## Background
A builder of meat-cutting lines needs a six-axis handling arm on its own floor pedestal, with a gripper, to move cuts from one belt to another. People do this lifting today, in cold and wet rooms. The line builder sets the arm inside an interlocked fence. Its own control cabinet, with servo amplifiers and stop circuit, stands outside the wet area. It may later fit other tools.

## Goals
- Payload 50 kg at the tool face, gripper included; reach 2,050 mm from the vertical turning axis to the wrist centre.
- Belts lie 800 mm above the floor, and nearly the whole reach must be usable there.
- The arm works all round its pedestal, with no dead sector.
- Main axes turn at 150°/s or more, wrist axes at 220°/s or more.
- It returns to a taught point within ±0.5 mm.
- It picks cuts 50 to 150 mm wide and up to 30 kg from a flat belt, and keeps hold of them if air or power fails.
- With drive power off, the loaded arm stays where it is.

## Constraints
- 300 arms a year.
- The foot fits on 850 × 850 mm of floor and takes four M20 anchors. The whole weighs at most 950 kg.
- Supply: three-phase 400 V, 2.5 kW on average; 24 V; air at 6 bar through a 6 mm hose.
- Tool face to ISO 9409-1-100-6-M8.
- IP65; hosed down daily with detergent. Surfaces that touch meat must not rust or shed paint.
- Air or power lines on the gripper are shielded against a knock of 200 N from above.
- The maker builds industrial robots. It has machining, sheet-metal, welding, paint and assembly shops, and regular suppliers of castings, forgings, plastics, rubber, electronics, gears and heat treatment.

The designer's answer:

## Where the belt puts the load
I allow 17 kg for the gripper, which leaves 33 kg for the cut. Held low between the jaws, the cut's centre lies about 0.41 m from the wrist centre. The worst case is the arm straight out with the jaws turned outward.

The pedestal is 450 mm high and the shoulder 565 mm above it, at 1,015 mm. The jaws hang 325 mm below the flange axis, so at the belt the wrist works at 1,125 mm. It reaches 150 + √(1,900² − 110²) = 2,047 mm there. Bolted straight to the floor, the arm would reach 1,966 mm.

## Layout choices

| Choice | Taken | Rejected, and why |
|---|---|---|
| Shoulder | 3,136 N m reducer, no balancer | A balancer adds pivots to wash and grease; the reducer is to carry the load alone, with about 5 % to spare on estimated link masses |
| Wrist motors | On top of the elbow, with shafts through the forearm | J5 and J6 motors at the wrist (9.2 kg, 0.95 m further out) add 86 N m, all that J3 has spare |
| J1 stop | Swinging dog | A fixed 52 mm lug and a 44 mm post at 230 mm radius take 24° and leave 336° |
| Upper arm | Ductile iron | A full-speed overrun of J1 gives an estimated 220 to 290 MPa at its openings; cast aluminium yields near 200. The iron's grade is still open and must yield well above 290; EN-GJS-400-15, at about 250, won't do |
| Gripper drive | Air cylinder | An electric screw puts another motor and its seals in the wettest place |

## Torque, axis by axis

| Axis | Static need, N m | Continuous / peak, N m |
|---|---|---|
| J1 | none; inertia about 790 kg m² | 1,960 / 4,000 |
| J2 | 1,110 load + about 1,850 links = 2,960 | 3,100 / 6,500 |
| J3 | 690 load + about 400 links = 1,090 | 1,176 / 2,800 |
| J4 | about 190 | 265 / 600 |
| J5 | about 190 | 245 / 550 |
| J6 | about 140 | 167 / 350 |

J2's load share is (33 × 2.31 + 17 × 2.17) × 9.81. The link shares are estimates to be tested by motor current. J1's peak gives 4,000 / 790 = 5 rad/s², or 0.6 s to full speed.

Every axis has a bought cycloidal reducer whose main bearings carry the next link (at J5 with a ball bearing opposite), and a 400 V servo motor with brake and absolute encoder. J1 and J3 have hollow reducers, driven from the side through spur gears, so that cables pass along their axes. J2 has a solid one at 171:1. At 175°/s its motor turns at 4,988 rpm, of 5,000 allowed.

The column is 400 mm square with a 6 mm wall. J2's peak torque, with the links' inertia force at shoulder height, bends it with about 11,000 N m / 1.22 × 10⁶ mm³ = 9 MPa. Its width is there to support the base close to its bolts, 247 mm from the middle.

## Three drives through one forearm
Spur gears in front of the elbow drive a hollow J4 shaft, a tube for J5 and a 12 mm shaft for J6, one inside the other. Mitre gears turn the last two drives into the wrist. A bronze bush halfway along the tube raises the thin shaft's whirling speed from an estimated 2,300 to 9,000 rpm; it runs at up to 3,400. The tube is fixed at its front bearing and slides in rollers at the rear, because the aluminium forearm grows as it warms.

## Getting under the meat
Two forks face each other, each with a foot whose three bevelled claws slide under the cut. The feet's claws are offset and pass between each other. A 40 mm cylinder gives π/4 × 40² × 0.6 = 754 N at 6 bar. With that force at the tips, the fixed fork's roots see 57 MPa (15.88 mm thick, 140 mm lever) and the moving fork's 95 MPa (9.53 mm, 84 mm). A valve that stays put without current and a pilot-operated check valve hold the grip.

A line torn off after the check valve would let the cut fall. A guard over the middle alone would leave bare the hoses between union and check valve, and the lines to the cylinder's rear. So a flat plate, 654 mm long and 6.35 mm thick, lies over them all, from the rear port to the fixed fork. It is welded to the frame and to two brackets that carry it across its width. With 200 N on its rear end, 296 mm from the nearer bracket, it sees 200 × 296 / 575 mm³ = 103 MPa, half of the 205 or so at which 304 yields. The loop from the forearm hangs free as far as the gripper's first clip; torn off there, ahead of the check valve, it leaves the cut held.

## Pieces at 300 a year
Sand patterns suit this volume and allow cored, hollow links.

| Pieces | Material | Process and what it asks |
|---|---|---|
| Base | cast iron | sand-cast, milled |
| Turret, upper arm, wrist body, tilt housing | ductile iron | sand-cast, milled; both reducer seats of the upper arm in one clamping, so that J2 and J3 stay parallel |
| Elbow housing, gear case, J4 housing, forearm, hoods, covers | aluminium A356, links T6 | sand-cast, machined; 2° draft on most hood and cover flanges |
| Cable arm; J5 cap | aluminium 5052; 6061 | laser-cut and bored; turned |
| Pedestal | stainless 304 | cut plate and sawn tube, welded; top ground afterwards |
| Boxes, access plates, hose supports | stainless 304 | laser-cut, bent where needed |
| Gripper; its carriage and the hose clamp | stainless 304; acetal | cut, welded; milled |
| Gears | 16MnCr5 | turned, hobbed or milled, case-hardened; teeth finished by a gear grinder |
| Shafts | 42CrMo4; 100Cr6 for the J6 drive shaft | sawn, keyseated, ground |
| Pipes, sleeves, quill | steel C45; hub sleeve stainless | turned |
| Gaskets | EPDM sheet and foam | laser-cut |

Bought besides the drives: bearings, seals, screws, pins, buffers, connectors, valves and cylinder.

## Keeping water out
Face seals at J1 to J4 run on stainless rings, because paint would wear through under the lips and the castings corrode. Covers close on gaskets or sealant, and the low points of base, turret and boxes drain through non-return plugs. Painted castings stay clear of the meat; the jaws and feet are bare stainless.

## Cables and hoses
The harness enters through a box behind the base. It rises through a 62 mm pipe in J1, crosses J2 and J3 on their axes and ends at the motors and valve on the elbow. Across J2 its strands twist an estimated 750° a metre, of the 770° that the screened ones bear. Three per cent is too little on an estimate: a twist test must show their life before release, or the free run there must grow. From the valve, air hoses and switch cables go on outside, in a 1,580 mm loop with enough slack for a full turn of J4 each way.

## Assembly and service
Pedestal and wrist are built separately. The arm goes together from base to turret, upper arm, elbow, gear case, forearm and wrist. The harness follows, then the connector box, the J1 motor and the covers. The J1 pinion and its bearing lift out with their motor. Two-pin gauge holes at J1 to J5 restore their zeros.

## Check against the brief

| Target | Verdict |
|---|---|
| 50 kg | To be tested; static margin is only about 5 % at J2 and 7 % at J3. If the links prove heavier than estimated, they must be lightened or those drives enlarged |
| Reach 2,050 mm | Met: 150 + 870 + √(1,016² + 170²) = 2,050 |
| Reach at the belt | Met: 2,047 mm |
| No dead sector | Met: ±180°, stop at ±182° |
| Speeds | Met: 175°/s; wrist 250°/s or more |
| ±0.5 mm | To be tested |
| Cuts 50 to 150 mm | Met: claws open to 174 mm, forks close to 34 mm |
| 30 kg cut | To be tested; 47 kg with gripper is within the payload |
| Grip and arm hold without supply | To be tested |
| 300 a year | Not shown yet: the processes suit about six arms a week, but machining and assembly hours have to be worked out |
| Floor, anchors | Met: 760 mm square, four 22 mm holes; the sockets overhang behind, 453 mm from the axis |
| 950 kg | To be tested; estimated at 800 to 850 kg |
| 2.5 kW average | To be tested |
| 400 V, 24 V, 6 bar, 6 mm hose | Met: 400 V motors, 24 V brakes and valve, 754 N at 6 bar, inlet for 6 mm hose |
| Tool face | Met: six M8 on 100 mm |
| IP65, daily detergent | To be tested; the line builder still has to name the detergent, for a soak test of paint and seals |
| Meat surfaces | Met: stainless 304 |
| 200 N knock | Met: the guard covers the lines on the gripper and bears it at about 103 MPa, of 205 at yield |

Some weak spots stay open. A full-speed overrun of J1 bends the dog, which is then renewed with its screws and sleeve. It bends by an estimated 35°, of the 40° that would free its toe, so a crash trial must prove it or the dog must get stiffer. Chipped paint on the iron links must be touched up; whether the users will do that, I still have to ask the line builder.

The buffers of J2 and J3 catch only slow overtravel, and a loaded arm at full speed could break pieces off and throw its cut. That I don't accept, and I count it as missed: before release, both axes need stops that hold the arm then too. An overrun of J2 can bring about as much energy as one of J1, 790 × 3.05² / 2 = 3,700 J. At the buffers' place, about 0.2 m from the axis, a stop that gives way by 30 mm would push with some 120 kN. For each axis I still have to work out the stop's lever and travel, and whether the castings on both sides bear its force. The model doesn't have these stops yet.

Neither they nor J1's dog can be trusted to keep the cut in the jaws, so the line builder's fence has to catch it. Whether it can isn't answered yet; I must ask, and write the need into the installation manual.

design.py (build123d, millimetres) builds the pieces and their assembly, and ends with product, the parts list, where each made piece names the folder of its shop programs. Its other words: bodies: what moves as one, the first standing still; joins: how the copies of a body hold; joints: a tree, each at 0 in the pose drawn; stops: copies that meet at the end of a range; loops: pins that close a linkage; couples: gears, screws, belts and cables; followers: pushed along until they touch; order: each copy with the way it comes from, and how far; show: about six seconds of the product at work; stands: false if it is held, hung or bolted down; mounted: what a wall, door or bench holds; pushed: stays until it is moved on; yearly: how many are made in a year; spec: the ratings, loads, sizes and flows of such a product; drives: what moves each axis; tools: tool points with their payload; harnesses: wires and cables with their ends, holds and runs, cut to length. Part 1 of 5:

FILE: design.py
"""Six-axis washdown arm, 50 kg at 2,050 mm, on its pedestal and with a pneumatic meat gripper.

Castings and plates are drawn about the joint that carries their link: x forward, y to the robot's left, z up.
Turned and bought pieces are drawn about their own z axis.
"""
import math
from collections import defaultdict
from contextlib import contextmanager
from typing import NamedTuple

from build123d import *


CUT, KEEP = Mode.SUBTRACT, Mode.INTERSECT
AXES = {"x": Vector(1, 0, 0), "y": Vector(0, 1, 0), "z": Vector(0, 0, 1)}
PITCH = {3: 0.5, 4: 0.7, 5: 0.8, 6: 1.0, 8: 1.25, 10: 1.5, 12: 1.75, 16: 2.0, 20: 2.5, 24: 3.0}
CLEARANCE = {3: 3.4, 4: 4.5, 5: 5.5, 6: 6.6, 8: 9, 10: 11, 12: 13.5, 16: 17.5, 20: 22}
HEAD = {3: 5.5, 4: 7, 5: 8.5, 6: 10, 8: 13, 10: 16, 12: 18, 16: 24, 20: 30, 24: 36}
HEX_KEY = {3: 2.5, 4: 3, 5: 4, 6: 5, 8: 6, 10: 8, 12: 10, 16: 14, 20: 17, 24: 19}
COUNTERBORE = {4: 8, 5: 10, 6: 11, 8: 15, 10: 18, 12: 20, 16: 26, 20: 42, 24: 46}
WASHERS = {5: (5.3, 10, 0.6), 8: (8.4, 16, 1.6), 12: (13, 24, 2.5), 24: (25, 44, 4)}  # M5 serrated, for earth lugs; the others 300 HV
LEAD_IN = 0.5  # chamfer on seats and turned edges
EDGE_BREAK = 0.4  # chamfer on the open cut edges of pieces that are too large to tumble
SPOT_FACE = 1.5
FLANGE_DRAFT = 2
SLIP = 0.04  # play of a spigot in its seat, taken off the spigot
UNIT_SLIP = 0.1  # the same on the large spigots of the reducers
TIGHT, BEARING_FIT = 0.02, 0.011  # interference of a pressed hub, and of an inner ring (k5) with the wheel beside it, added to the shaft
SEAL_TRACK, RACEWAY = -0.1, -0.005  # the same for a shaft under lip seals (h11) and under needles (h5)
CUP_IN_STEEL, CUP_IN_ALLOY = 0.015, 0.035  # taken off the seat of a drawn-cup needle bearing: N6, R6
END_PLAY, SHAFT_CHAMFER = 0.1, 0.2
GASKET, GASKET_GAP, FOAM, FOAM_GAP = 1.5, 1.25, 2, 1.4  # flat rubber and closed-cell foam, each as cut and squeezed
PLATE = 1.9  # stainless access plates
WEAR_RING = 1.52  # stainless tracks of the face seals
GROOVE, GROOVE_FOAM = (9.525, 2), (8, 3)  # width and depth of a gasket's groove, round which metal bears on metal; the foam as cut
GREASE_M, GREASE_WAY, DRAIN_M = 10, 8.5, 16
ZERO_PIN = (4, 5)  # diameter and depth of the mastering holes


def on(axis, level):
    """The plane across an axis. Its points are (y, z), (x, z) or (x, y)."""
    return {"x": Plane.YZ.offset(level), "y": Plane.XZ.offset(-level), "z": Plane.XY.offset(level)}[axis]


def spots(way, level, points):
    """Places on a plane whose z axes point one way, such as "-y"."""
    flipped = (way[0] == "-") != (way[1] == "y")
    return [on(way[1], level).location * Pos(u, v) * Rot(180 * flipped, 0, 0) for u, v in points]


def spot(way, level, u=0, v=0):
    return spots(way, level, [(u, v)])[0]


def polar(r, angle, centre=(0, 0)):
    return centre[0] + r * math.cos(math.radians(angle)), centre[1] + r * math.sin(math.radians(angle))


def bolt_circle(at, d, count, start=None):
    start = 180 / count if start is None else start
    return [at * Pos(*polar(d / 2, start + 360 * k / count)) for k in range(count)]


def grid(us, vs):
    return [(u, v) for u in us for v in vs]


def mirrored(half):
    """A whole outline from its half at positive u."""
    return half + [(-p[0], *p[1:]) for p in half[::-1]]


class Cut(NamedTuple):
    """Machined holes of one size: "drill", "tap", "ream", "spot" (flat floor) or "bore" (a seat). They run down from their spots."""
    kind: str
    spots: list
    d: float
    depth: float
    point: int = 140


class Bolts(NamedTuple):
    """A screwed joint. The spots lie on the tapped face and point to the heads; these, or their washers, bear grip above it."""
    spots: list
    m: int
    grip: float
    length: int
    standard: str = "ISO4762"
    washer: bool = False

    def under_head(self):
        return self.grip + (WASHERS[self.m][2] if self.washer else 0)

    def taps(self):
        return [Cut("tap", self.spots, self.m, math.ceil(self.length - self.under_head() + 1.5 * PITCH[self.m]))]

    def holes(self, sunk=0):
        seats = [at * Pos(0, 0, self.grip) for at in self.spots]
        sinks = [Cut("spot", [at * Pos(0, 0, sunk) for at in seats], WASHERS[self.m][1] + 1 if self.washer else COUNTERBORE[self.m], sunk)] if sunk else []
        return sinks + [Cut("drill", seats, CLEARANCE[self.m], self.grip + 0.5)]

    def seen_from(self, place):
        return self._replace(spots=[place.inverse() * at for at in self.spots])


class Reducer(NamedTuple):
    """A cycloidal unit: z = 0 is the seat of its case flange, and its output face lies at z = reach."""
    name: str
    ratio: float
    flange_d: float
    spigot_d: float
    output_d: float
    back: float
    flange: float
    reach: float
    bore: float
    kilos: tuple  # case, output, input


class Motor(NamedTuple):
    """A servo motor: z = 0 is its flange face, and its keyed shaft points up."""
    name: str
    square: float
    spigot_d: float
    circle: float
    m: int
    flange: float
    length: float
    cap: tuple  # encoder: diameter, length
    shaft: tuple  # diameter, length, end thread
    sockets: tuple  # power and encoder: mouth, way out, size
    kilos: tuple  # stator, rotor


class Pinion(NamedTuple):
    """A motor's pinion: a keyed socket, and a screw into the shaft's end. z is the motor's."""
    motor: Motor
    module: float
    teeth: int
    width: float
    shank: tuple  # diameter and end of each step, from the socket to the teeth
    screw_seat: float
    screw: int
    stub: tuple = ()  # diameter and end of a raceway for needles, beyond the teeth

    @property
    def face(self):
        return self.shank[-1][1], self.shank[-1][1] + self.width


class Gear(NamedTuple):
    profile: list
    module: float
    teeth: int
    face: tuple
    keyway: tuple = ()  # bore, from, to
    cuts: list = []
    undercut: tuple = ()  # diameter, from, to


class Shaft(NamedTuple):
    d: float
    bore: float
    length: float
    keys: tuple  # middles of the keyseats
    fits: tuple  # what is added to d, and up to where, for each step
    screwed: str = ""  # the end at which a screw draws the wheel on
    groove: float = 0  # where a circlip's groove begins


# ---- Skeleton and pose
PEDESTAL_HEIGHT = 450
SHOULDER = (150, 565)
UPPER_ARM, ELBOW_OFFSET, FOREARM, WRIST = 870, 170, 1016, 175
POSE = {"J1": 32, "J2": -14, "J3": 35, "J4": 30, "J5": -24, "J6": -28}
# J3 counts from the upper arm: with J2 it covers 440 degrees against the horizon. The controller keeps the gripper off forearm and floor.
TRAVEL = {"J1": (-180, 180), "J2": (-90, 135), "J3": (-145, 70), "J4": (-360, 360), "J5": (-125, 125), "J6": (-360, 360)}

J1_UNIT = Reducer("hollow two-stage cycloidal reducer 200C, 1960 N m, 34.86:1, with main bearings and seals", 34.86, 347, 290, 260, 12, 35, 90, 78, (13, 38, 2.2))
J2_UNIT = Reducer("two-stage cycloidal reducer 320E, 3136 N m, 171:1, with main bearings and seals", 171, 325, 284, 260, 58, 27, 59, 0, (9, 35, 0.33))
J3_UNIT = Reducer("hollow two-stage cycloidal reducer, 1176 N m, 36.75:1, with main bearings and seals", 36.75, 238, 190, 176, 36, 16, 36, 52, (4.5, 12, 1))
J4_UNIT = Reducer("hollow two-stage cycloidal reducer, 490 N m, 32.54:1, with main bearings and seals", 32.54, 204, 176, 166, 12, 20, 45, 48, (2.1, 8.5, 0.3))
J5_UNIT = Reducer("cycloidal reducer, 245 N m, 57:1, with main bearings and seals", 57, 133, 113, 100, 21, 18, 37, 0, (1.1, 2.6, 0.15))
J6_UNIT = Reducer("cycloidal reducer, 167 N m, 57:1, with main bearings and seals", 57, 120, 98, 88, 18, 14, 30, 0, (0.8, 1.9, 0.07))
SPIGOT = 12  # length of a reducer's spigot, which carries an O-ring
PILOT = 3  # depth to which a reducer's output sits in its link
O_RING, O_GROOVE = 2, (1.5, 2.8)  # cord; depth and width of its groove
MAIN_MOTOR = Motor("AC servo motor 4.5 kW at 2000 rpm, 22 N m at 17 A, 5000 rpm at most, 400 V IP67 with 24 V brake, absolute encoder and shaft seal", 174, 114.3, 200, 12, 18, 190, (96, 40), (35, 50, 8),
                   (((-92, -36, -160), (-1, 0, 0), 28), ((-62, 0, -212), (-1, 0, 0), 16)), (21, 7))
ELBOW_MOTOR = Motor("AC servo motor 2.5 kW at 2000 rpm, 12 N m at 7.3 A, 4000 rpm at most, 400 V IP67 with 24 V brake, absolute encoder and shaft seal", 130, 110, 145, 8, 14, 170, (70, 36), (24, 45, 6),
                    (((-70, 0, -145), (-1, 0, 0), 20), ((-48, 0, -188), (-1, 0, 0), 14)), (9.5, 3))
WRIST_MOTOR = Motor("AC servo motor 1 kW at 2400 rpm, 4 N m at 3 A, 5000 rpm at most, 400 V IP67 with 24 V brake, absolute encoder and shaft seal", 90, 80, 100, 6, 10, 135, (56, 30), (14, 26, 5),
                    (((20, -35, -143), (0, 0, -1), 18), ((-20, -35, -143), (0, 0, -1), 14)), (3.6, 1))
MOTOR_SPIGOT = 3
# N m rated and peak, degrees a second. Rated is the lesser of the reducer's rating and the motor's torque through its gearing:
# J1 145:1, J2 171:1, J3 128:1, J4 83:1, J5 84:1 and J6 57:1, at 75 to 83 %.
RATINGS = {"J1": (1960, 4000, 175), "J2": (3100, 6500, 175), "J3": (1176, 2800, 175), "J4": (265, 600, 250), "J5": (245, 550, 250), "J6": (167, 350, 355)}
COUPLED = {"J5": "J4", "J6": "J5"}  # the J6 motor turns with J4 as well
THRUST_D = {12: 16.5, 25: 30, 45: 52, 55: 59}  # shoulders that bear on an inner ring only
BEARINGS = {"6001": (12, 28, 8, 17.1), "6005": (25, 47, 12, 32), "NU1005": (25, 47, 12, 30.5), "6009": (45, 75, 16, 54),
            "6811": (55, 72, 9, 60), "6815": (75, 95, 10, 81)}  # bore, outside, width, inner ring
NEEDLE, STUB_NEEDLE, PINION_NEEDLE = (12, 16, 10), (20, 26, 10), (30, 37, 12)
THRUST_WASHER, WIDE_WASHER, END_WASHER, END_RECESS = (12.2, 22, 1), (12.2, 32, 1), (5.3, 15, 1.2), (18, 4)
SHIM, SHIM_D = 1, {12: 17, 25: 32}  # behind each mitre gear, picked from 0.7 to 1.3 to set its mesh
CIRCLIP, CIRCLIP_GROOVE = (24.4, 27.9, 1.2), 1.3  # snap ring SW 25; its groove is ground, and left 0.1 over the standard size
NOSE_RING, NOSE_GROOVE = (43.6, 48.2, 1.5), 1.6  # snap ring SB 47
FLOAT_FIT, FLOAT = 0.02, 0.2  # added to the seat of an outer ring that floats (G6), and its room to slide
PIPE_SEAL, ELBOW_PIPE_SEAL, PIVOT_SEAL, TUBE_SEAL, NOSE_SEAL = (70, 85, 8), (45, 58, 7), (75, 90, 7), (25, 35, 7), (25, 42, 7)
SEAL_SET_BACK = 3  # of the J5 tube's seals from its bearings
KEYS = {12: (4, 4, 10), 14: (5, 5, 12), 24: (8, 7, 26), 25: (5, 5, 12), 35: (10, 8, 30), 44: (8, 7, 18)}  # DIN 6885 A by shaft, lighter on hollow ones
KEY_DEPTH = {4: (2.5, 1.8), 5: (3, 2.3), 8: (4, 3.3), 10: (5, 3.3)}  # in shaft and hub
BUFFER_D, BUFFER_STUD = 40, (8, 12)
BUFFERS = {"Buffer": (15, "black rubber"), "Rear buffer": (15, "#c9c3a4 plastic"), "Front buffer": (35, "#c9c3a4 plastic")}  # height, colour
DOWEL, BASE_DOWEL, WRIST_DOWEL = (8, 20), (12, 30), (6, 12)
DIAMOND_PRESS = 0.02  # oversize of a diamond pin's p6 shank
DIAMOND_PLAY, DIAMOND_LAND = 0.03, 0.2  # of a diamond pin's head: taken off its diameter, and its lands' share of it. It takes up 0.075 either way
CLIP_WIDTH, CLIP_WALL, CLIP_TAB = 15, 2.5, 11
TRUNK, BRANCH, DRESS = 20, 15, 13  # bundles: base to turret, turret to elbow, valve box to gripper


def earth_bolts(places, length=10):
    return Bolts(places, 5, 0, length, washer=True)


def spot_faces(places, d):
    """Bare, flat seats at these places, which lie SPOT_FACE under a cast face."""
    return [Cut("spot", [at * Pos(0, 0, SPOT_FACE) for at in places], d, SPOT_FACE)]


def zero_holes(*places):
    """Each joint has one on either side. A gauge with two pins enters both only at the joint's zero"""
    return [Cut("ream", list(places), *ZERO_PIN)]


def clip_bolts(clips):
    return Bolts(list(clips), 6, CLIP_WALL, 10)


# ---- Pedestal
PEDESTAL_PLATE, TOP_PLATE, GUSSET_PLATE = 19.05, 25, 9.53
PEDESTAL_TOP, TOP_PLATE_R, PEDESTAL_FOOT, FLOOR_PLATE_R, FOOT_HOLE = 700, 8, 760, 20, 300
COLUMN, COLUMN_WALL, COLUMN_R = 400, 6, 15
COLUMN_LENGTH = PEDESTAL_HEIGHT - PEDESTAL_PLATE - TOP_PLATE
GUSSET = [(0, 0), (160, 0), (160, 20), (20, 220), (0, 220)]
GUSSET_SPACING = 280
ANCHORS = grid((-335, 335), (-335, 335))
PEDESTAL_DRAIN = spot("-z", -TOP_PLATE, -230, 0)  # of the base's wiring room, beside the column

# ---- Base
BASE_REAR, BASE_FRONT, BASE_HALF, BASE_FOOT, BASE_TOP, BASE_WALL = -280, 255, 275, 22, 172, 11
BASE_SIDE, BASE_SHOULDER, BASE_RIDGE, BLOCK_HALF = 212, 120, 168, 255
BASE_BLOCKS = ((BASE_REAR, -195), (160, 232))
BASE_DRUM = [(219, -1), (215, 132), (196, BASE_TOP + 4)]
BASE_HORNS, HORN, RIDGE_HOLES = grid((205,), (-165, 165)), (40, 48, 166), grid((-225,), (-120, 120))  # tapped for stop blocks that narrow J1's range
LIFTING_EYES, EYE_SEAT_D = grid((-216, 196), (-236, 236)), 36  # DIN 580 M16
ROOF_BOSS_D, ROOF_BOSS_DEPTH = 48, 56  # under the tapped holes of the roof
J1_SEAT = spot("-z", 190)
J1_FLOOR = 190 - J1_UNIT.reach
POT_D, POT_UNDER, BASE_RIB = 356, 72, 14
BASE_WINDOW = (-140, 140, 30, 140)
FOOT_SEAL = [(x, y) for y, x in mirrored([(250, -266), (250, -188), (222, -188), (222, 155), (250, 155), (250, 231)])]  # round the wiring room, inside the bolts
PIPE_D, PIPE_BORE, PIPE_FLANGE, PIPE_LENGTH = 70, 62, (110, 6), 215
PIPE_AT = spot("+z", POT_UNDER)
BASE_BOLT_Y = 247
BASE_BOLTS = Bolts(spots("+z", 0, grid((-135, 125), (-BASE_BOLT_Y, BASE_BOLT_Y))), 20, BASE_FOOT - 1, 45, "ISO4017")
BASE_DOWELS = grid((0,), (-BASE_BOLT_Y, BASE_BOLT_Y))
J1_OUTPUT_BOLTS = Bolts(bolt_circle(J1_SEAT * Pos(0, 0, J1_UNIT.reach), 200, 8), 16, J1_FLOOR - POT_UNDER - 1, 50)
J1_MOTOR_ANGLE = 256
J1_CASE_BOLTS = Bolts(bolt_circle(J1_SEAT, 318, 16, -J1_MOTOR_ANGLE)[1:], 12, J1_UNIT.flange, 50)  # none under the pinion
PIPE_BOLTS = Bolts(bolt_circle(spot("-z", POT_UNDER), 92, 4), 6, PIPE_FLANGE[1], 16)
STOP_R, STOP_D = 230, 44  # J1's stop is the head of a class 12.9 screw in a rubber sleeve
STOP_BOLT = Bolts([spot("+z", BASE_TOP - SPOT_FACE, -STOP_R, 0)], 24, 0, 45, washer=True)
STOP_BOSS = (42, 106)  # half width and underside of the block that it is screwed into, between rear wall and pot
GREASE_OUTLETS = {"J1": (115, 0), "J2": (0, -72), "J3": (0, 50)}  # through a reducer's output, so that new grease drives the old right through it
J1_DRAIN = spot("+x", BASE_BLOCKS[1][1] + 1, 0, (POT_UNDER + J1_FLOOR) / 2)
POT_DRAIN = spot("+x", BASE_BLOCKS[1][1] + 0.5, 0, J1_FLOOR + PILOT + 4)  # leads out what passes the J1 seal
BASE_CLIPS = [spot("-z", POT_UNDER, -165, TRUNK / 2 + CLIP_TAB)]
BASE_EARTH = earth_bolts(spots("-z", POT_UNDER + SPOT_FACE, [(-150, -80), (-165, -45)]))
BASE_TOOLING = Cut("drill", spots("+z", J1_FLOOR + PILOT, [(0, -155), (0, 155)]), 8.5, 34)  # hold the casting on the mill, and are plugged

# ---- Connector box
BOX_SHEET, BOX_FLOOR_T, BOX_FLANGE_T, BOX_END_T, BOX_DEPTH = 1.9, 4.76, 6, 6.35, 134
BOX_FRONT = BASE_REAR - BOX_FLANGE_T
BOX_REAR = BOX_FRONT - BOX_DEPTH
BOX_SECTION = mirrored([(228, 16), (228, 88), (158, 158)])
BOX_FLANGE = mirrored([(BLOCK_HALF, 1), (BLOCK_HALF, 117), (221, 119), (BASE_RIDGE, BASE_TOP)])
BOX_BOLTS = Bolts(spots("-x", BASE_REAR, mirrored([(55, 8), (160, 8), (242, 22), (242, 100), (187, 141), (65, 165)])), 6, BOX_FLANGE_T, 16)
BOX_DRAIN = spot("-z", BOX_SECTION[0][1], BOX_REAR + 30, 0)  # behind the pedestal's edge
POWER_SOCKET, SIGNAL_SOCKET, AIR_INLET, EARTH_STUDS = (-74, 78), (17, 107), (-35, 122), grid((-150, -168), (42,))  # y, z on the end plate
POWER_CUTOUT, POWER_FRAME, SIGNAL_CUTOUT, AIR_CUTOUT = (108, 35), (140, 43, 27), 25, 14
BOX_FACE = BOX_REAR - BOX_END_T
EARTH_BAR, EARTH_BAR_T = (-180, -138, 32, 52), 9.53  # welded inside the end plate, so that no earth screw pierces it
SOCKET_BOLTS = Bolts([spot("-x", BOX_FACE, *POWER_SOCKET) * Pos(u, v) for u, v in grid((-65, 65), (-16, 16))], 4, 4, 10)  # heavy-duty housing 24 B
BOARD, BOARD_HOLES, BOARD_STAND = (110, 70, 1.6), grid((-50, 50), (-30, 30)), 10
BOARD_AT = spot("+x", BOX_REAR + BOARD_STAND, 110, 70)
BOARD_POSTS = [BOARD_AT * Pos(u, v, -BOARD_STAND) for u, v in BOARD_HOLES]
BOARD_BOLTS = Bolts([BOARD_AT * Pos(u, v) for u, v in BOARD_HOLES], 3, BOARD[2], 6)
BATTERY_AT = spot("-y", -BOX_SECTION[0][0], BOX_FRONT - BOX_DEPTH / 2, 54)
BATTERY_BOX, BATTERY_FLANGE, BATTERY_LID, BATTERY_WINDOW, CELL = (60, 60, 52), (112, 64, 14), (82, 66, 3), (56, 56, 13), (26.2, 50)
BATTERY_BOLTS = Bolts([BATTERY_AT * Pos(u, 0, -BOX_SHEET) for u in (-49, 49)], 4, BOX_SHEET, 10, "ISO7380")
BATTERY_LID_BOLTS = Bolts([BATTERY_AT * Pos(u, v, -BOX_SHEET) for u, v in grid((-35, 35), (-22, 22))], 4, BOX_SHEET + BATTERY_LID[2], 12, "ISO7380")

# ---- Turret
SKIRT_D, SKIRT_FOOT, SKIRT_TOP, TURRET_FLOOR, DECK, TURRET_WALL = 392, 190, 278, 256, 392, 12
BOWL = [(250, -172, 172, -172, 172, 168), (320, -212, 200, -202, 202, 192), (395, -252, 210, -214, 214, 188), (470, -292, 212, -220, 220, 180),
        (560, -313, 212, -222, 222, 176), (650, -318, 212, -222, 222, 176), (740, -318, 212, -222, 222, 176)]  # z, x0, x1, y0, y1, corner
SPINE_RIGHT, SPINE_LEFT, RECESS_WALL, RECESS_REAR, WEB_LEFT = -60, 85, 25, -135, 40
SPINE_TOP, SPINE_SLOPE, SPINE_EDGE = 692, 19, 34  # height over J1, fall to the rear in degrees, radius of the near edge
SPINE_REAR = [(-262, -60), (-310, 85)]
CHEEK_D, CHEEK_FACE = 340, 76
CHEEK_WEB = [(20, 330), (200, 330), (300, 490), (150, 700), (20, 698)]
J1_MODULE, J1_TEETH = 2.5, (100, 24)
J1_MOTOR_XY = polar(J1_MODULE * sum(J1_TEETH) / 2, J1_MOTOR_ANGLE)
J1_MOTOR_AT, J2_MOTOR_AT = spot("-z", DECK, *J1_MOTOR_XY), spot("+y", SPINE_RIGHT, *SHOULDER)
SHELF, SHELF_THICK, SHELF_LEDGE, TOWER_D, TOWER_BORE = 206, 34, 42, 104, 86  # under the J1 motor
TOWER_FOOT = (80, 14)  # diameter and height: the tower tapers into the skirt where it passes J1's stop
J1_BEARING, J2_MOTOR_BORE = (132, 132 + BEARINGS["6811"][2]), 68  # the J1 pinion's bearing, from and to under the deck
QUILL_D, QUILL_FLANGE = 80, (MOTOR_SPIGOT + O_GROOVE[0], 15)  # carries that bearing, and shares the motor's seat
QUILL_BOLTS = Bolts(bolt_circle(J1_MOTOR_AT * spot("-z", QUILL_FLANGE[1]), 98, 4, 0), 5, 5, 14)
CENTRE_GEAR_Z, CENTRE_GEAR_WIDTH, GEAR_ROOM = 207, 18, (264, 234)
J1_SLEEVE_D = 110
CENTRE_GEAR_AT = spot("+z", CENTRE_GEAR_Z)
CENTRE_GEAR_BOLTS = Bolts(bolt_circle(CENTRE_GEAR_AT * Pos(0, 0, PILOT), 94, 6), 6, CENTRE_GEAR_WIDTH - PILOT, 25)
J2_SEAT = spot("+y", 35, *SHOULDER)
J2_CASE_BOLTS = Bolts(bolt_circle(J2_SEAT, 304, 16), 10, J2_UNIT.flange, 45)
SPINE_WINDOW = [(-212, 408), (30, 408), (30, 430), (-32, 520), (-32, 650), (-222, 586), (-222, 480)]
SIDE_PLATE, DECK_PLATE, PLATE_LAP = (-122, -22, 416, 538), (-102, 6, 36, 138), 17
STOP_LEDGE = (-118, -22, 548, 582, 82)  # x0, x1, z0, z1, y1
ARM_RELIEF = [(66, DECK + 1), (166, 305), (266, 240), (400, 240), (400, DECK + 1)]
TURRET_BUFFERS = [spot("+z", STOP_LEDGE[3], -48, 60), Pos(131, 122, 335.8) * Rot(0, 41.35, 0)]
J1_GREASE = spots("+z", TURRET_FLOOR, [(-70, 98), (-26, 104)])  # inlet and vent
J2_GREASE = [spot("+x", SHOULDER[0] + CHEEK_D / 2, J2_SEAT.position.Y - J2_UNIT.back, SHOULDER[1])]  # inlet on the cheek's open front, to the reducer's back
TURRET_DRAIN = Rot(0, 0, -40) * spot("+x", SKIRT_D / 2 + 2, 0, TURRET_FLOOR + 3.5)
TURRET_BREATHER = Pos(-203, 139, 378) * Rot(0, 0, 141) * Rot(0, 120, 0)
# A dog hangs on the turret's front. The stop swings it against one of two lugs, so that J1 ends 2 degrees past half a turn either way
# The drive's peak torque leaves it straight. An overrun at full speed and load, 3.7 kJ, bends it about 35 degrees over the lug, of the 40 that
# would free its toe; dog, sleeve and both screws are then renewed.
DOG_T, DOG_ROOM, DOG_PIVOT, DOG_SWING, DOG_HALF = 25.4, 26, 322, 24, 26
DOG = mirrored([(33, -145, 2), (20, -116, 10), (DOG_HALF, -92, 10), (DOG_HALF, DOG_HALF, DOG_HALF - 1)])
DOG_PAD = mirrored([(82, 248), (82, 306), (32, 306), (32, 350)])
DOG_LUG = [*(polar(along, DOG_SWING - 90, polar(DOG_HALF, DOG_SWING, (0, DOG_PIVOT))) for along in (31, 72)), (80, 254), (80, 304)]
DOG_SCREW, DOG_THREAD = (25, 50, 36, 16), (20, 27)  # ISO 7379: shoulder and head, each diameter and length
DOG_AT, DOG_SUNK = spot("+x", STOP_R - DOG_ROOM / 2, 0, DOG_PIVOT), DOG_SCREW[1] - DOG_ROOM  # the shoulder reaches into the turret, and takes the shear
DOG_BOSS = (60, 148)  # diameter and inner end
CLIP_BOSS_D, CLIP_BOSS_HEIGHT, CLIP_BOSS_XZ = 18, 3, (18, 422)  # one clip is screwed into this boss, the other into the edge of the recess's rear wall
TURRET_CLIPS = [spot("-y", RECESS_WALL - TURRET_WALL - CLIP_BOSS_HEIGHT, *CLIP_BOSS_XZ) * Rot(0, 0, 90),
                spot("-y", RECESS_WALL - TURRET_WALL, RECESS_REAR - TURRET_WALL / 2, 450) * Rot(0, 0, -90)]


def plate_bolts(way, level, box):
    return Bolts(spots(way, level, grid((box[0] + 8, box[1] - 8), (box[2] + 8, box[3] - 8))), 5, FOAM_GAP + PLATE, 10, "ISO7380")


def motor_bolts(motor, at, length):
    return Bolts(bolt_circle(at * Rot(180, 0, 0), motor.circle, 4), motor.m, motor.flange, length)


SIDE_PLATE_BOLTS, DECK_PLATE_BOLTS = plate_bolts("+y", RECESS_WALL, SIDE_PLATE), plate_bolts("+z", DECK, DECK_PLATE)
J1_MOTOR_BOLTS, J2_MOTOR_BOLTS = motor_bolts(MAIN_MOTOR, J1_MOTOR_AT, 35), motor_bolts(MAIN_MOTOR, J2_MOTOR_AT, 35)

# ---- Shoulder hood and cable arm
HOOD_WALL, SHOULDER_WALL, HOOD_FLANGE, HOOD_LAP = 5, 6, 7, 15
HOOD_FOAM, HOOD_SILL = (5, 3.3), (11, 9)  # round the J1 motor: foam as cut and squeezed; width and height of the rim that bears on it
HOOD_RIM = [(-222, DECK + 4, 20), (228, DECK + 4, 20), (282, 498, 60), (282, 625, 60), (220, 684, 60), (10, 677, 100), (-238, 592, 30), (-238, 480, 100)]
HOOD_CROWN = [(-175, DECK + 8.5, 40), (190, DECK + 8.5, 40), (252, 498, 60), (252, 620, 60), (212, 664, 60), (40, 660, 100), (-175, 596, 45), (-182, 490, 100)]
HOOD_END = -304
HOOD_BOLTS = Bolts(spots("-y", SPINE_RIGHT, [(-236, 430), (-246, 560), (-120, 641), (60, 687), (190, 691), (290, 600), (284, 488), (260, 441)]), 6, GASKET_GAP + HOOD_FLANGE, 18)
CABLE_ARM_Y, CABLE_ARM_T, CABLE_COVER_TOP = 221, 7.94, 288
CABLE_PAD = [(-92, DECK, 0), (-95, 330, 20), (-70, 305, 20), (25, 305, 20), (60, 346, 20), (60, DECK, 0)]
CABLE_PORT = (-58, 22, 326, 376)
CABLE_ARM = [(-88, 402, 30), (-97, 330, 24), (-72, 303, 24), (26, 303, 40), (250, 568, 68), (143, 664, 68)]
CABLE_CROWN = [(-72, 404, 24), (-76, 372, 22), (-52, 345, 22), (50, 345, 34), (238, 568, 56), (150, 648, 56)]
CABLE_ARM_BOLTS = Bolts(spots("+y", CABLE_ARM_Y, [(-72, 378), (-71, 342), (37, 378), (35, 346)]), 8, CABLE_ARM_T, 20)
CABLE_ARM_DOWELS = grid((-78, 48), (361,))  # with the bore for the hub sleeve, they put that on the J2 axis
CABLE_LUGS, LUG_D = [(93, 616), (8, 520), (-86, 413), (-90, 313), (96, 377), (190, 488)], 22
LUG_SEAT_D = 12  # spot face under each screw's head
CABLE_COVER_Y = CABLE_ARM_Y + CABLE_ARM_T
CABLE_COVER_BOLTS = Bolts(spots("+y", CABLE_COVER_Y, CABLE_LUGS), 6, 9, 16)
CABLE_COVER_FACE, CABLE_COVER_SEAT = CABLE_COVER_Y + GASKET_GAP, CABLE_COVER_Y + CABLE_COVER_BOLTS.grip
HUB_SLEEVE_BORE, HUB_SLEEVE_FLANGE, HUB_SLEEVE_LENGTH = 68, (100, 4), 20  # leads the cables into the upper arm, whose seal runs on it
HUB_SLEEVE_AT = spot("-y", CABLE_COVER_Y, *SHOULDER)
HUB_SLEEVE_BOLTS = Bolts(bolt_circle(HUB_SLEEVE_AT * Rot(180, 0, 0), 88, 4, 0), 4, HUB_SLEEVE_FLANGE[1], 10, "ISO7380")

# ---- Upper arm
BOSS_R, HEAD_R, ARM_DRAFT, ARM_EDGE, ARM_WALL = 167, 128, 10, 8, 8
ARM_WAIST = [(128, 180), (101, 310), (90, 430), (87, 560), (91, 660), (108, 750)]  # half width, height
BOSS_IN, BOSS_OUT, SHAFT_IN, SHAFT_OUT, HEAD_IN, HEAD_OUT = 91, 185, 132, 212, 151, 205
HEAD_FOOT = 738
ARM_POCKETS, POCKET_SPAN, POCKET_R, POCKET_FLOOR = (28, 152, 270), 37, (58, 143), 120
HUB_BORE, HUB_FLOOR, HUB_END, DUCT_HALF = 84, 108, CABLE_ARM_Y - 2, 25
ARM_PLATE, ARM_PAD = (-70, 70, 116, 256), 211
HEAD_POCKET_D, HEAD_FLOOR, ELBOW_PLATE_R = 176, 174, 110
FACE_RELIEF, SPOKE_CORE_D, SPOKE_CORES = (100, 6), 50, [polar(101, a) for a in (211, 329)]
HEAD_CHANNEL, HEAD_TUNNEL = (-32, 32, 762, 800), (-26, 26, 164, 199)  # lead the cables from the arm's hollow to the J3 axis
ELBOW_PIPE_D, ELBOW_PIPE_BORE, ELBOW_PIPE_FLANGE, ELBOW_PIPE_LENGTH, ELBOW_PIPE_SUNK = 45, 39, (76, 4), 130, 2
ELBOW_PIPE_AT = spot("-y", HEAD_FLOOR - ELBOW_PIPE_SUNK, 0, UPPER_ARM)
ELBOW_PIPE_BOLTS = Bolts(bolt_circle(ELBOW_PIPE_AT * Rot(180, 0, 0), 63, 4), 5, ELBOW_PIPE_FLANGE[1], 10, "ISO7380")
J2_OUTPUT_AT, J3_OUTPUT_AT = spot("+y", BOSS_IN + PILOT), spot("+y", HEAD_IN + PILOT, 0, UPPER_ARM)
J2_OUTPUT_BOLTS = Bolts(spots("+y", BOSS_IN + PILOT, [polar(r, a + b) for a in ARM_POCKETS for r, b in ((116, -21), (116, -7), (116, 7), (116, 21), (86, -11), (86, 11))]),
                        12, POCKET_FLOOR - BOSS_IN - PILOT - 1, 45)
J3_OUTPUT_BOLTS = Bolts(spots("+y", HEAD_IN + PILOT, [polar(70, a, (0, UPPER_ARM)) for a in range(-45, 226, 30)]), 10, HEAD_FLOOR - HEAD_IN - PILOT - 1, 35)
ARM_PLATE_BOLTS = plate_bolts("+y", ARM_PAD, ARM_PLATE)
ELBOW_PLATE_BOLTS = Bolts(spots("+y", HEAD_OUT, [polar(99, a, (0, UPPER_ARM)) for a in (-20, 25, 68, 112, 155, 200)] + grid((-60, 60), (HEAD_FOOT + 14,))), 6, FOAM_GAP + PLATE, 12, "ISO7380")
ARM_LUG, ARM_LUG_END, ARM_LUG_PAD = [(44, 186), (64, 186), (96, 218), (96, 245), (44, 245)], 46, (30, 140, 168, 256)  # meets the rear buffer; the wall is thicker under it
ARM_GREASE = [spot("+y", POCKET_FLOOR, *GREASE_OUTLETS["J2"]), Pos(0, 0, UPPER_ARM) * spot("+y", HEAD_FLOOR, *GREASE_OUTLETS["J3"])]
ARM_CLIP_PAD = 108
ARM_CLIPS = [spot("+y", ARM_CLIP_PAD, -22, 222) * Rot(0, 0, -90), spot("+y", HEAD_FLOOR, -BRANCH / 2 - CLIP_TAB, 776) * Rot(0, 0, -90)]
ARM_EARTH = earth_bolts([spot("+y", ARM_CLIP_PAD - SPOT_FACE, 26, 212)])

# ---- Elbow housing
ELBOW_HALF, ELBOW_FRONT, TRAY_REAR, TRAY_UNDER, TRAY_FLOOR, TRAY_HALF = 112, 130, -112, 98, 107, 97
SEAM_HALF, SEAM_REAR, SEAM_RIM, SEAM_SLOPE = 124, -136, 16, 32
SEAM = Plane(Pos(0, 0, 190) * Rot(0, -SEAM_SLOPE, 0))
BARREL_D, BARREL_FACE, BARREL_ROOT = 256, 142, 12
J3_MODULE, J3_TEETH, J3_MOTOR_ANGLE, J3_SLEEVE_D, J3_GEAR_WIDTH = 1.5, (59, 17), 190, 78, 16
J3_MOTOR_XZ = polar(J3_MODULE * sum(J3_TEETH) / 2, J3_MOTOR_ANGLE)
J3_SHELF, J3_BULKHEAD, J3_TOWER_D, J3_NEEDLE_Y = (-40, -16), (44, 55), 60, 35  # under the motor, and before the gear room: from and to in y
J3_SEAT, J3_GEAR_AT, J3_MOTOR_AT = spot("+y", 118), spot("-y", 79), spot("+y", J3_SHELF[0], *J3_MOTOR_XZ) * Rot(0, 0, 180)
J3_GEAR_BOLTS = Bolts(bolt_circle(J3_GEAR_AT * Pos(0, 0, PILOT), 65, 8), 5, J3_GEAR_WIDTH - PILOT, 22)
HOUSE = [(BARREL_ROOT, -138, 120, -136, 112, 110), (-ELBOW_HALF, -160, 112, -130, 118, 96)]  # y, x0, x1, z0, z1, corner
HOUSE_PAD = (-100, -20, -28, 62, -170)  # y0, y1, z0, z1, x
ELBOW_CHIN = [(40, -100), (ELBOW_FRONT, 20), (ELBOW_FRONT, 110), (40, 110)]
SHELF_WINDOW = [(14, -100, 8), (88, -100, 60), (88, 18, 6), (55, 18, 6), (55, 70, 8), (14, 70, 8)]  # the cables pass beside the motor
ELBOW_CLIP = spot("-y", J3_SHELF[0], 64, 30) * Rot(0, 0, 90)
TRAY_PORT = (-92, -36, -92, -44)
J3_CASE_BOLTS = Bolts(bolt_circle(J3_SEAT, 216, 12), 8, J3_UNIT.flange, 35)
J3_MOTOR_BOLTS = motor_bolts(ELBOW_MOTOR, J3_MOTOR_AT, 30)
ELBOW_HOOD = [(-ELBOW_HALF - GASKET_GAP, -145, 97, -115, 103, 81), (-284, -130, 90, -96, 98, 70)]
ELBOW_HOOD_BOLTS = Bolts(spots("-y", -ELBOW_HALF, [(-152.5, -6), (104.5, -6), (-24, -122.5), (-24, 110.5), (-126.5, 84.5), (78.5, 84.5), (-126.5, -96.5), (78.5, -96.5)]), 5, GASKET_GAP + HOOD_FLANGE, 18)
WRIST_HOOD_FACETS = [((0, 0, 307), (-0.03, 0, 1)), ((0, 110, 190), (-0.21, 0.92, 0.34)), ((-30, 0, 306), (-0.68, 0, 0.73)),
                     ((-92, 0, 245), (-1, 0, 0.09)), ((-66, 110, 149), (-0.8, 0.58, 0.15)), ((0, 62, 307), (-0.02, 0.62, 0.78))]  # a point and the normal; left half
WRIST_HOOD_BOLTS = Bolts([SEAM.location * Pos(u, v) for u, v in grid((-60, 30, 120), (-117, 117)) + grid((-126,), (-98, 98))], 5, GASKET_GAP + HOOD_FLANGE, 16)
HOOD_STRIP = (3, 2)  # foam between the hood's milled front edge and the gear case, as cut and squeezed
SEAM_GASKET_END = ELBOW_FRONT / math.cos(math.radians(SEAM_SLOPE)) + 0.3  # it butts on the gear case, and the foam's ends press on it
BAND_T, BAND_Y, BAND_ARC = 1.52, (16, 140), (140, 290)  # stainless band round the back of the barrel
BAND_BOLTS = Bolts([Rot(0, 90 - a, 0) * Pos(0, y, BARREL_D / 2) for a in (BAND_ARC[0] + 22, BAND_ARC[1] - 6) for y in (36, 80)], 5, BAND_T, 10, "ISO7380")
J3_GREASE = [Rot(0, 105, 0) * Pos(0, 70, BARREL_D / 2)]  # inlet
ELBOW_TOOLING = Cut("tap", spots("+y", J3_BULKHEAD[1], [(30, -74), (68, -42), (76, 4), (34, 58)]), GREASE_M, 15)  # hold the casting on the mill, and are plugged
BACK_BUFFER = Pos(25, 166, 174) * Rot(0, -135, 0)  # meets the upper arm when J3 overruns backward
BACK_LUG, BACK_LUG_HALF = [(-58, 0, 0), (22, 0, 4), (22, -30, 10), (-58, -84, 0)], 21  # seen along the upper arm, from the buffer's seat

# ---- Wrist gearbox and J4 housing
CASE_FRONT, CASE_WALL, J4_FLANGE, J4_FRONT, J4_D = 216, 16, 16, 340, 218
CASE_OUTLINE = mirrored([(ELBOW_HALF, 52, 18), (ELBOW_HALF, 274, 18), (64, 312, 18)])
CASE_PARTING, CASE_DRAFT, J4_ROOT_D = (ELBOW_FRONT + CASE_FRONT) / 2, 0.8, J4_D + 4
CASE_LUG, CASE_BUFFER_TILT = (168, CASE_FRONT, 40, 104, 172), 25  # x0, x1, z0, z1, y1: carries the buffer for J3 folded, on a seat parallel to the upper arm's flank
CASE_BUFFER = Pos(195, 151, 56) * Rot(0, 180 + CASE_BUFFER_TILT, 0)
WRIST_MODULE = 2
WRIST_MOTORS = {"J4": (0, 78), "J5": (48, -14), "J6": (-48, -14)}  # from the J4 line
WRIST_TEETH = {"J4": (56, 22), "J5": (30, 20), "J6": (25, 25)}  # gear, pinion
GEAR_PLANES = {"J4": (197, 213), "J5": (171, 183), "J6": (148, 159)}
STUB_SEAT = STUB_NEEDLE[2] + 3
PINIONS = {"J1": Pinion(MAIN_MOTOR, J1_MODULE, J1_TEETH[1], 20, ((52, J1_BEARING[0]), (55 + BEARING_FIT, J1_BEARING[1]), (THRUST_D[55], 146), (44, 166)), 62, 30),
           "J2": Pinion(MAIN_MOTOR, 2, 17, 22, ((52, 58), (27, 82)), 104, 70),
           "J3": Pinion(ELBOW_MOTOR, J3_MODULE, J3_TEETH[1], 18, ((40, 53), (PINION_NEEDLE[0] + RACEWAY, 88), (21, 102)), 57, 25),
           **{axis: Pinion(WRIST_MOTOR, WRIST_MODULE, WRIST_TEETH[axis][1], GEAR_PLANES[axis][1] - GEAR_PLANES[axis][0], ((28, GEAR_PLANES[axis][0] - ELBOW_FRONT),), *more)
              for axis, *more in (("J4", 46, 30, (STUB_NEEDLE[0] + RACEWAY, CASE_FRONT + STUB_SEAT - 1 - ELBOW_FRONT)), ("J5", 46, 30), ("J6", 29, 12))}}
CASE_ROOM, PINION_ROOM_D = mirrored([(100, 92, 20), (100, 204, 12), (66, 210, 12), (66, 270, 20), (48, 300, 20)]), 62
WRIST_MOTOR_AT = {axis: spot("+x", ELBOW_FRONT, y, ELBOW_OFFSET + z) for axis, (y, z) in WRIST_MOTORS.items()}
WRIST_MOTOR_BOLTS = {axis: motor_bolts(WRIST_MOTOR, at, 20) for axis, at in WRIST_MOTOR_AT.items()}
CASE_BOLTS = Bolts(spots("+x", ELBOW_FRONT, mirrored([(83, 226), (52, 74)])), 12, 65, 90, washer=True)
CASE_DOWELS = [(-20, 70), (102, 241)]
J4_HOUSING_AT = spot("+x", CASE_FRONT, 0, ELBOW_OFFSET)
J4_HOUSING_BOLTS = Bolts([J4_HOUSING_AT * Pos(u, v) for u, v in grid((-90, 90), (-92, 88))], 12, J4_FLANGE, 45, washer=True)
CASE_GREASE = [spot("-y", -ELBOW_HALF - CASE_DRAFT, 185, 130), spot("+y", ELBOW_HALF + CASE_DRAFT, 164, 178)]  # inlet and outlet
J4_SEAT = spot("+x", 308, 0, ELBOW_OFFSET)
J4_CASE_BOLTS = Bolts(bolt_circle(J4_SEAT, 190, 12), 6, J4_UNIT.flange, 35)
J4_SHAFT_D, J4_SHAFT_END, J4_SHAFT_BORE = 44, 320, 30
J4_GREASE = [Rot(0, 0, a) * spot("+x", J4_ROOT_D / 2, 0, 40) for a in (160, 270)]  # inlet and outlet

# ---- Forearm
FOREARM_ROOT, FOREARM_END, FOREARM_D, FOREARM_WALL = J4_SEAT.position.X + J4_UNIT.reach, FOREARM - 140, 128, 9
FOREARM_FLANGE, FOREARM_BULKHEAD, NOSE_D, NOSE_PILOT, NOSE_BORE = (178, 15), 26, 60, (70, 16), 36
FOREARM_BOLTS = Bolts(bolt_circle(spot("+x", FOREARM_ROOT), 152, 12), 8, FOREARM_FLANGE[1], 30, washer=True)
RAIL_Y, RAIL_T, RAIL_X = 67, 3.04, (436, 806)
RAIL_SECTION = [(RAIL_Y + RAIL_T, 16), (RAIL_Y + RAIL_T, -56), (42, -56)]
RAIL_BOLTS = Bolts(spots("+y", RAIL_Y, grid((456, 786), (0,))), 6, RAIL_T, 12, "ISO7380")
POST, POST_T = (630, 676, -50, 240), 7.94
POST_X = sum(POST[:2]) / 2
POST_BOLTS = Bolts(spots("+y", RAIL_Y, [(POST_X, 0), (POST_X, -36)]), 6, RAIL_T + POST_T, 20, "ISO7380")
PILLAR, HOSE_CLAMP, CLAMP_SPAN, CLAMP_GAP = 80, (90, 15, 25), 70, 0.4  # the halves stand apart, so that they squeeze the bundle
CLAMP_HALF = CLAMP_GAP / 2 + HOSE_CLAMP[1] + RAIL_T  # with the steel plate that backs each half
HOSE_CLAMP_AT = spot("-y", RAIL_Y + RAIL_T - PILLAR - CLAMP_HALF, POST_X, 172) * Rot(0, 0, 90)
POST_PILLARS = [HOSE_CLAMP_AT * Pos(side * CLAMP_SPAN / 2, 0, -CLAMP_HALF - PILLAR) for side in (-1, 1)]
HOSE_CLAMP_BOLTS = Bolts([at * Pos(0, 0, PILLAR) for at in POST_PILLARS], 6, 2 * CLAMP_HALF, 45)

# ---- Wrist, about its centre
BODY_HALF, BODY_HEAD_D, NECK_D, NECK_BORE = 52, 100, 86, 75
BODY_ROOT, BODY_CONE = FOREARM_END - FOREARM, (-124, -100)
WRIST_BOLTS = Bolts(bolt_circle(spot("+x", BODY_ROOT), 108, 8), 8, 14, 30)
MITRE_MODULE = 2.5
MITRES = {"Small mitre gear": (16, 8, 12, 22, 35), "Large mitre gear": (26, 10, 25, 42, 52)}  # teeth, face, bore, hub, apex to back
FORK_IN, FORK_OUT, RIGHT_RING_D, LEFT_RING_D, SLEEVE_BOSS_D = 54, 77, 140, 116, 82
SIDE_MODULE, SIDE_TEETH, SIDE_WIDTH = 1.5, 30, 11
SIDE_STEP = SIDE_MODULE * SIDE_TEETH
J6_FACE = 131
BRIDGE = [(61, 8), (72, 24), (95, 41), (J6_FACE, 41)]
BRIDGE_CONE = [(40, 95), (60, 113), (60, J6_FACE)]
CARTRIDGE_D, CARTRIDGE_IN, CARTRIDGE_OUT, SLEEVE_FLANGE = 46, 35, 76, (68, 8)
SLEEVE_NOSE = (42, CARTRIDGE_IN, J6_UNIT.spigot_d / 2 + 2)  # turned down where the J6 reducer lies beside it
J5_SEAT, J6_SEAT = spot("-y", -FORK_OUT), spot("+x", J6_FACE)
J5_CAP_WALL, J5_PILOT_D = 4, 70
J5_CASE_BOLTS = Bolts(bolt_circle(J5_SEAT, 123, 12), 5, J5_UNIT.flange + J5_CAP_WALL, 30)
J5_CIRCLE, J6_CIRCLE = 84, 77
J5_OUTPUT_BOLTS = Bolts(bolt_circle(spot("-y", -BODY_HALF), J5_CIRCLE, 8), 6, 55, 65)
J5_DOWELS, J6_DOWELS = [polar(J5_CIRCLE / 2, a) for a in (-45, 45)], [polar(J6_CIRCLE / 2, a) for a in (30, 150)]  # each output goes on one way only
J6_CASE_BOLTS = Bolts(bolt_circle(J6_SEAT, 109, 8), 5, J6_UNIT.flange, 22)
HUB_AT, SLEEVE_AT = spot("+y", 0), spot("+y", 0, 2 * SIDE_STEP, 0)
HUB_BOLTS = Bolts(bolt_circle(HUB_AT * Pos(0, 0, BODY_HALF), 59, 4), 5, 17, 25)
SLEEVE_BOLTS = Bolts(bolt_circle(SLEEVE_AT * Pos(0, 0, CARTRIDGE_OUT - SLEEVE_FLANGE[1]), 57, 4), 4, 3.5, 10)
GEAR_COVER_TOP, GEAR_COVER_ROOF, GEAR_COVER_FLANGE = 103, 91, 6
IDLER_BOSS, ROOF_SPOT_D = 1, 26  # how far the cast roof lies behind the idler's seat; the spot faces in it
GEAR_COVER_BOLTS = Bolts(spots("+y", FORK_OUT, [polar(53, a) for a in (80, 150, 210, 280)] + [(76, -39), (76, 39)]), 4, GEAR_COVER_FLANGE, 12)
COVER_DOWELS, COVER_DOWEL = [(55, -40), (55, 40)], (4, 10)
IDLER_AT = spot("+y", GEAR_COVER_ROOF - NEEDLE[2] - THRUST_WASHER[2] - 2 * END_PLAY, SIDE_STEP, 0)
FLANGE_D, FLANGE_CIRCLE, FLANGE_RECESS = 125, 100, (63, 6)  # ISO 9409-1-100-6-M8
FLANGE_AT = spot("+x", 0)
FLANGE_T = WRIST - J6_FACE - J6_UNIT.reach
FLANGE_BOLTS = Bolts(bolt_circle(FLANGE_AT * Pos(0, 0, -FLANGE_T), J6_CIRCLE, 6, 0), 6, 7, 16)
FLANGE_DOWEL = FLANGE_AT * Pos(FLANGE_CIRCLE / 2, 0)

# ---- Valve box
VALVE_BOX, VALVE_BOX_DEPTH, VALVE_BACK_T, VALVE_COVER_T = (-102, 200, -26, 272), PILLAR, 6.35, 1.52
VALVE_BACK_Y = ELBOW_HOOD[1][0] - VALVE_BACK_T

VALVE_BACK_BOLTS = Bolts(spots("-y", ELBOW_HOOD[1][0], grid((-45, 40), (-8, 56))), 6, VALVE_BACK_T, 16)
VALVE_PILLARS = spots("-y", VALVE_BACK_Y, [(75, 0), (175, 0), (175, 245), (-75, 245)])
VALVE_COVER_BOLTS = Bolts([at * Pos(0, 0, VALVE_BOX_DEPTH) for at in VALVE_PILLARS], 6, VALVE_COVER_T, 10, "ISO7380")
VALVE_PORT, VALVE_PORT_D, VALVE_NOTCH = (-10, 30), 24, (-92, -48, 16)
VALVE_AT, VALVE = spot("-y", VALVE_BACK_Y, 10, 170), (110, 50, 34)
VALVE_BOLTS = Bolts([VALVE_AT * Pos(u, 12) for u in (-30, 30)], 4, VALVE[2], 40)
DRESS_X = sum(VALVE_NOTCH[:2]) / 2
DRESS_Y, HOSE_D, SWITCH_CABLE_D, ENTRY_PITCH = VALVE_BACK_Y - DRESS / 2 - CLIP_WALL, 6, 4, 9
ENTRY_HOLES = [(d, DRESS_X + (k - 1.5) * ENTRY_PITCH) for k, d in enumerate((HOSE_D, HOSE_D, SWITCH_CABLE_D, SWITCH_CABLE_D))]  # one for each strand
VALVE_TAB, DRESS_LEAN = (-52, -10, -114, VALVE_BOX[2]), 45  # of the plate, for the clip under the entry, which leads the loop toward the forearm
VALVE_CLIPS = [spot("-y", VALVE_BACK_Y, -24, -91) * Rot(0, 0, 90 + DRESS_LEAN)]
VALVE_LAP, ENTRY_LIP = 5, 2  # of the gasket and of the entry grommet, on either side of the cover's wall
VALVE_VENT = spot("+y", ELBOW_HOOD[1][0], 140, -8)  # lets the exhaust out

# ---- Gripper, about the tool face
FRAME_T, JAW_T, FIXED_JAW_T, JAW_X = 9.53, 9.53, 15.88, 95
GRIPPER_FRAME = [(-66, 78, 12), (62, 78, 20), (100, -12, 20), (324, -22, 4), (324, -76, 4), (222, -80, 8), (222, -166, 30), (-66, -166, 6)]
FRAME_WINDOW = (-10, 112, -126, -82)
TOOL_BOLTS = Bolts(bolt_circle(FLANGE_AT, FLANGE_CIRCLE, 6), 8, FRAME_T, 20)
CYLINDER_PLATE_Y, FIXED_JAW_Y, MOVING_JAW_Y = -64, 304, 140
CYLINDER_PLATE = [(FRAME_T, -70, 0), (JAW_X, -70, 10), (JAW_X, -240, 30), (FRAME_T, -240, 30)]
TINE, TINE_TIP = 22, -320  # both forks reach down to the belt, the fixed one too
FIXED_JAW, MOVING_JAW = (-24, -180), (-86, -236)  # top, and root of the tines
FOOT_T, FOOT_HEEL, CLAWS, CLAW_PITCH, CLAW_REACH, CLAW_BEVEL, CLAW_EDGE = 4.76, 3, 3, 29, 30, 15, 1  # a foot under each fork, whose claws go under the cut
GUIDE_D, GUIDES = 16, [(32, -112), (74, -112)]
GUIDE_LENGTH = FIXED_JAW_Y - CYLINDER_PLATE_Y - JAW_T
GUIDE_BOLTS = [Bolts(spots("-y", CYLINDER_PLATE_Y + JAW_T, GUIDES), 8, JAW_T, 25), Bolts(spots("+y", FIXED_JAW_Y, GUIDES), 8, FIXED_JAW_T, 30)]
CARRIAGE, CARRIAGE_LENGTH = (13, 93, -146, -86), 100
CARRIAGE_BOLTS = Bolts(spots("+y", MOVING_JAW_Y, [(53, -96), (24, -136), (82, -136)]), 6, JAW_T, 25)
CYLINDER_XZ, CYLINDER, CYLINDER_NOSE, ROD_D, JAW_TRAVEL = (53, -208), (42, 302), (38, 24), 16, (-80, 120)
ROD_NUT, ROD_THREAD = (12, 18, 6), 24
CYLINDER_AT = spot("+y", CYLINDER_PLATE_Y, *CYLINDER_XZ)
GUARD_T, GUARD_TOP, GUARD_Y = 6.35, GRIPPER_FRAME[0][1], (-350, FIXED_JAW_Y)  # over all lines, from the cylinder's rear port to the fixed jaw
GUARD_BRACKETS = (-54, 30)  # y of each, clear of the tool screws and hoses
GUARD_BRACKET = [(FRAME_T, 36), (FRAME_T, GUARD_TOP - GUARD_T), (90, GUARD_TOP - GUARD_T), (90, 62)]
UNION_AT, CHECK_VALVE_AT, AIR_BLOCK = spot("+x", FRAME_T, 88, 0), spot("+x", FRAME_T, 288, -6), (24, 104, 36)
TOOL_CLIP = spot("+x", FRAME_T, -58, -DRESS / 2 - CLIP_TAB)
JAW_CLIP = spot("-y", CYLINDER_PLATE_Y, CYLINDER_XZ[0] + DRESS / 2 + CLIP_TAB, -88) * Rot(0, 0, 90)
AIR_BLOCK_BOLTS = [Bolts([at * Pos(0, v) for v in (-46, -30)], 5, AIR_BLOCK[2], 45) for at in (UNION_AT, CHECK_VALVE_AT)]


# ---- Sketches
def outline(points, r=0):
    """A polygon with round corners: r, or the third number of a point."""
    face = Face(Wire.make_polygon([p[:2] for p in points]))
    for p in points:
        if radius := p[2] if len(p) > 2 else r:
            face = face.fillet_2d(radius, [face.vertices().sort_by_distance((*p[:2], 0))[0]])
    return face


def inset(points, by):
    """The polygon with all its sides moved inward; corner radii follow."""
    turn = math.copysign(1, sum(a[0] * b[1] - a[1] * b[0] for a, b in zip(points, points[1:] + points[:1])))
    moved = []
    for a, p, b in zip(points[-1:] + points, points, points[1:] + points[:1]):
        m, n = (Vector(s[1] - t[1], t[0] - s[0]).normalized() * turn for s, t in ((a, p), (p, b)))
        shift = (m + n) * (by / (1 + m.dot(n)))
        moved.append((p[0] + shift.X, p[1] + shift.Y, *(max(r - by, 2) if r else 0 for r in p[2:])))
    return moved


def seal_line(points, outward=0):
    """What a gasket's middle line encloses, or a line beside it."""
    middle = outline(points, 12)
    return Face(middle.outer_wire().offset_2d(outward)) if outward else middle


def seal_band(points, width):
    return (seal_line(points, width / 2) - seal_line(points, -width / 2)).face()


def rect(u0, u1, v0, v1, r=0, less=0):
    return outline([(u0 + less, v0 + less), (u1 - less, v0 + less), (u1 - less, v1 - less), (u0 + less, v1 - less)], r)


def centred(width, height, r=0, centre=(0, 0)):
    return Pos(*centre) * rect(-width / 2, width / 2, -height / 2, height / 2, r)


def disc(d, centre=(0, 0)):
    return Pos(*centre) * Face(Wire.make_circle(d / 2))


def hexagon(across):
    return outline([polar(across / math.sqrt(3), 60 * k) for k in range(6)])


def link_shape(d0, d1, length):
    """Two circles, at u = 0 and u = length, and the tangents between them."""
    a = math.degrees(math.acos((d0 - d1) / 2 / length))
    p, q, r, s = polar(d0 / 2, a), polar(d0 / 2, -a), polar(d1 / 2, -a, (length, 0)), polar(d1 / 2, a, (length, 0))
    return Face(Wire([Edge.make_three_point_arc(p, (-d0 / 2, 0), q), Edge.make_line(q, r), Edge.make_three_point_arc(r, (length + d1 / 2, 0), s), Edge.make_line(s, p)]))


def row_section(row, less=0):
    """The section that a loft's row (level, u0, u1, v0, v1, corner) gives."""
    return rect(*row[1:5], row[5] - less, less)


def bend_radius(t):
    return t if t < 5 else 2 * t


def bent(path, t):
    """The section of a sheet whose outside follows the path."""
    def normal(a, b):
        return Vector(a[1] - b[1], b[0] - a[0]).normalized()
    side = math.copysign(t, normal(*path[:2]).dot(Vector(path[2]) - Vector(path[1])))
    first, last = Vector(path[0]) + normal(*path[:2]) * side, Vector(path[-1]) + normal(*path[-2:]) * side
    inner = [(*p, bend_radius(t)) for p in inset(path, t)[1:-1]]
    return outline([path[0], *((*p, bend_radius(t) + t) for p in path[1:-1]), path[-1], (last.X, last.Y), *inner[::-1], (first.X, first.Y)])


PRESSURE_ANGLE, BACKLASH = math.radians(20), 0.08


def half_tooth(module, teeth, r):
    """Half the angle, in degrees, that an involute tooth spans at radius r."""
    pitch_r = module * teeth / 2
    roll = math.acos(min(1, pitch_r * math.cos(PRESSURE_ANGLE) / r))
    return math.degrees((math.pi * module / 2 - BACKLASH) / 2 / pitch_r + math.tan(PRESSURE_ANGLE) - PRESSURE_ANGLE - math.tan(roll) + roll)


def gear_shape(module, teeth):
    """A spur gear's outline, with a tooth on the u axis."""
    root, tip = module * (teeth / 2 - 1.25), module * (teeth / 2 + 1.05)
    start = max(root, module * teeth / 2 * math.cos(PRESSURE_ANGLE))
    foot, edges = half_tooth(module, teeth, start), []
    for k in range(teeth):
        a = 360 * k / teeth
        up, down = ([polar(r, a + side * half_tooth(module, teeth, r)) for r in (start, 0.55 * start + 0.45 * tip, tip)] for side in (-1, 1))
        edges += [Edge.make_three_point_arc(*up), Edge.make_three_point_arc(up[2], polar(tip, a), down[2]), Edge.make_three_point_arc(*down[::-1]),
                  Edge.make_three_point_arc(polar(root, a + foot), polar(root, a + 180 / teeth), polar(root, a + 360 / teeth - foot))]
        if start > root:
            edges += [Edge.make_line(polar(root, a - foot), up[0]), Edge.make_line(down[0], polar(root, a + foot))]
    return Face(Wire(edges))


def chamfered(profile, size=LEAD_IN):
    """A turned profile of (r, z), anticlockwise, with its square outside corners broken."""
    points = []
    for a, p, b in zip(profile[-1:] + profile, profile, profile[1:] + profile[:1]):
        come, go = Vector(p) - Vector(a), Vector(b) - Vector(p)
        screw_hole = p[0] < 5 and min(come.Y, go.Y) < 0
        if not screw_hole and come.normalized().cross(go.normalized()).Z > 0.99 and min(come.length, go.length) > 2 * size and come.X * come.Y == 0:
            points += [tuple(Vector(p) - come.normalized() * size)[:2], tuple(Vector(p) + go.normalized() * size)[:2]]
        else:
            points.append(p)
    return points


def stepped(outside, inside=()):
    """The profile of a turned piece from its lengths (diameter, from, to), each list in rising z."""
    inside = inside or [(0, outside[0][1], outside[-1][2])]
    return chamfered([(d / 2, z) for d, *ends in outside for z in ends] + [(d / 2, z) for d, *ends in inside for z in ends][::-1])


# ---- Features: each acts on the part that is being built
def pad(axis, low, high, sketch, mode=Mode.ADD):
    return extrude(on(axis, min(low, high)) * sketch, abs(high - low), dir=AXES[axis], mode=mode)


def pocket(axis, low, high, sketch):
    return pad(axis, low, high, sketch, CUT)


def drafted(axis, foot, end, sketch, mode=Mode.ADD):
    """A cast flange or opening that narrows from its foot, where the mould parts."""
    return extrude(on(axis, foot) * sketch, abs(end - foot), dir=AXES[axis] * math.copysign(1, end - foot), taper=FLANGE_DRAFT, mode=mode)


def blend(axis, sections, mode=Mode.ADD):
    return loft([on(axis, level) * sketch for level, sketch in sections], ruled=len(sections) == 2, mode=mode)
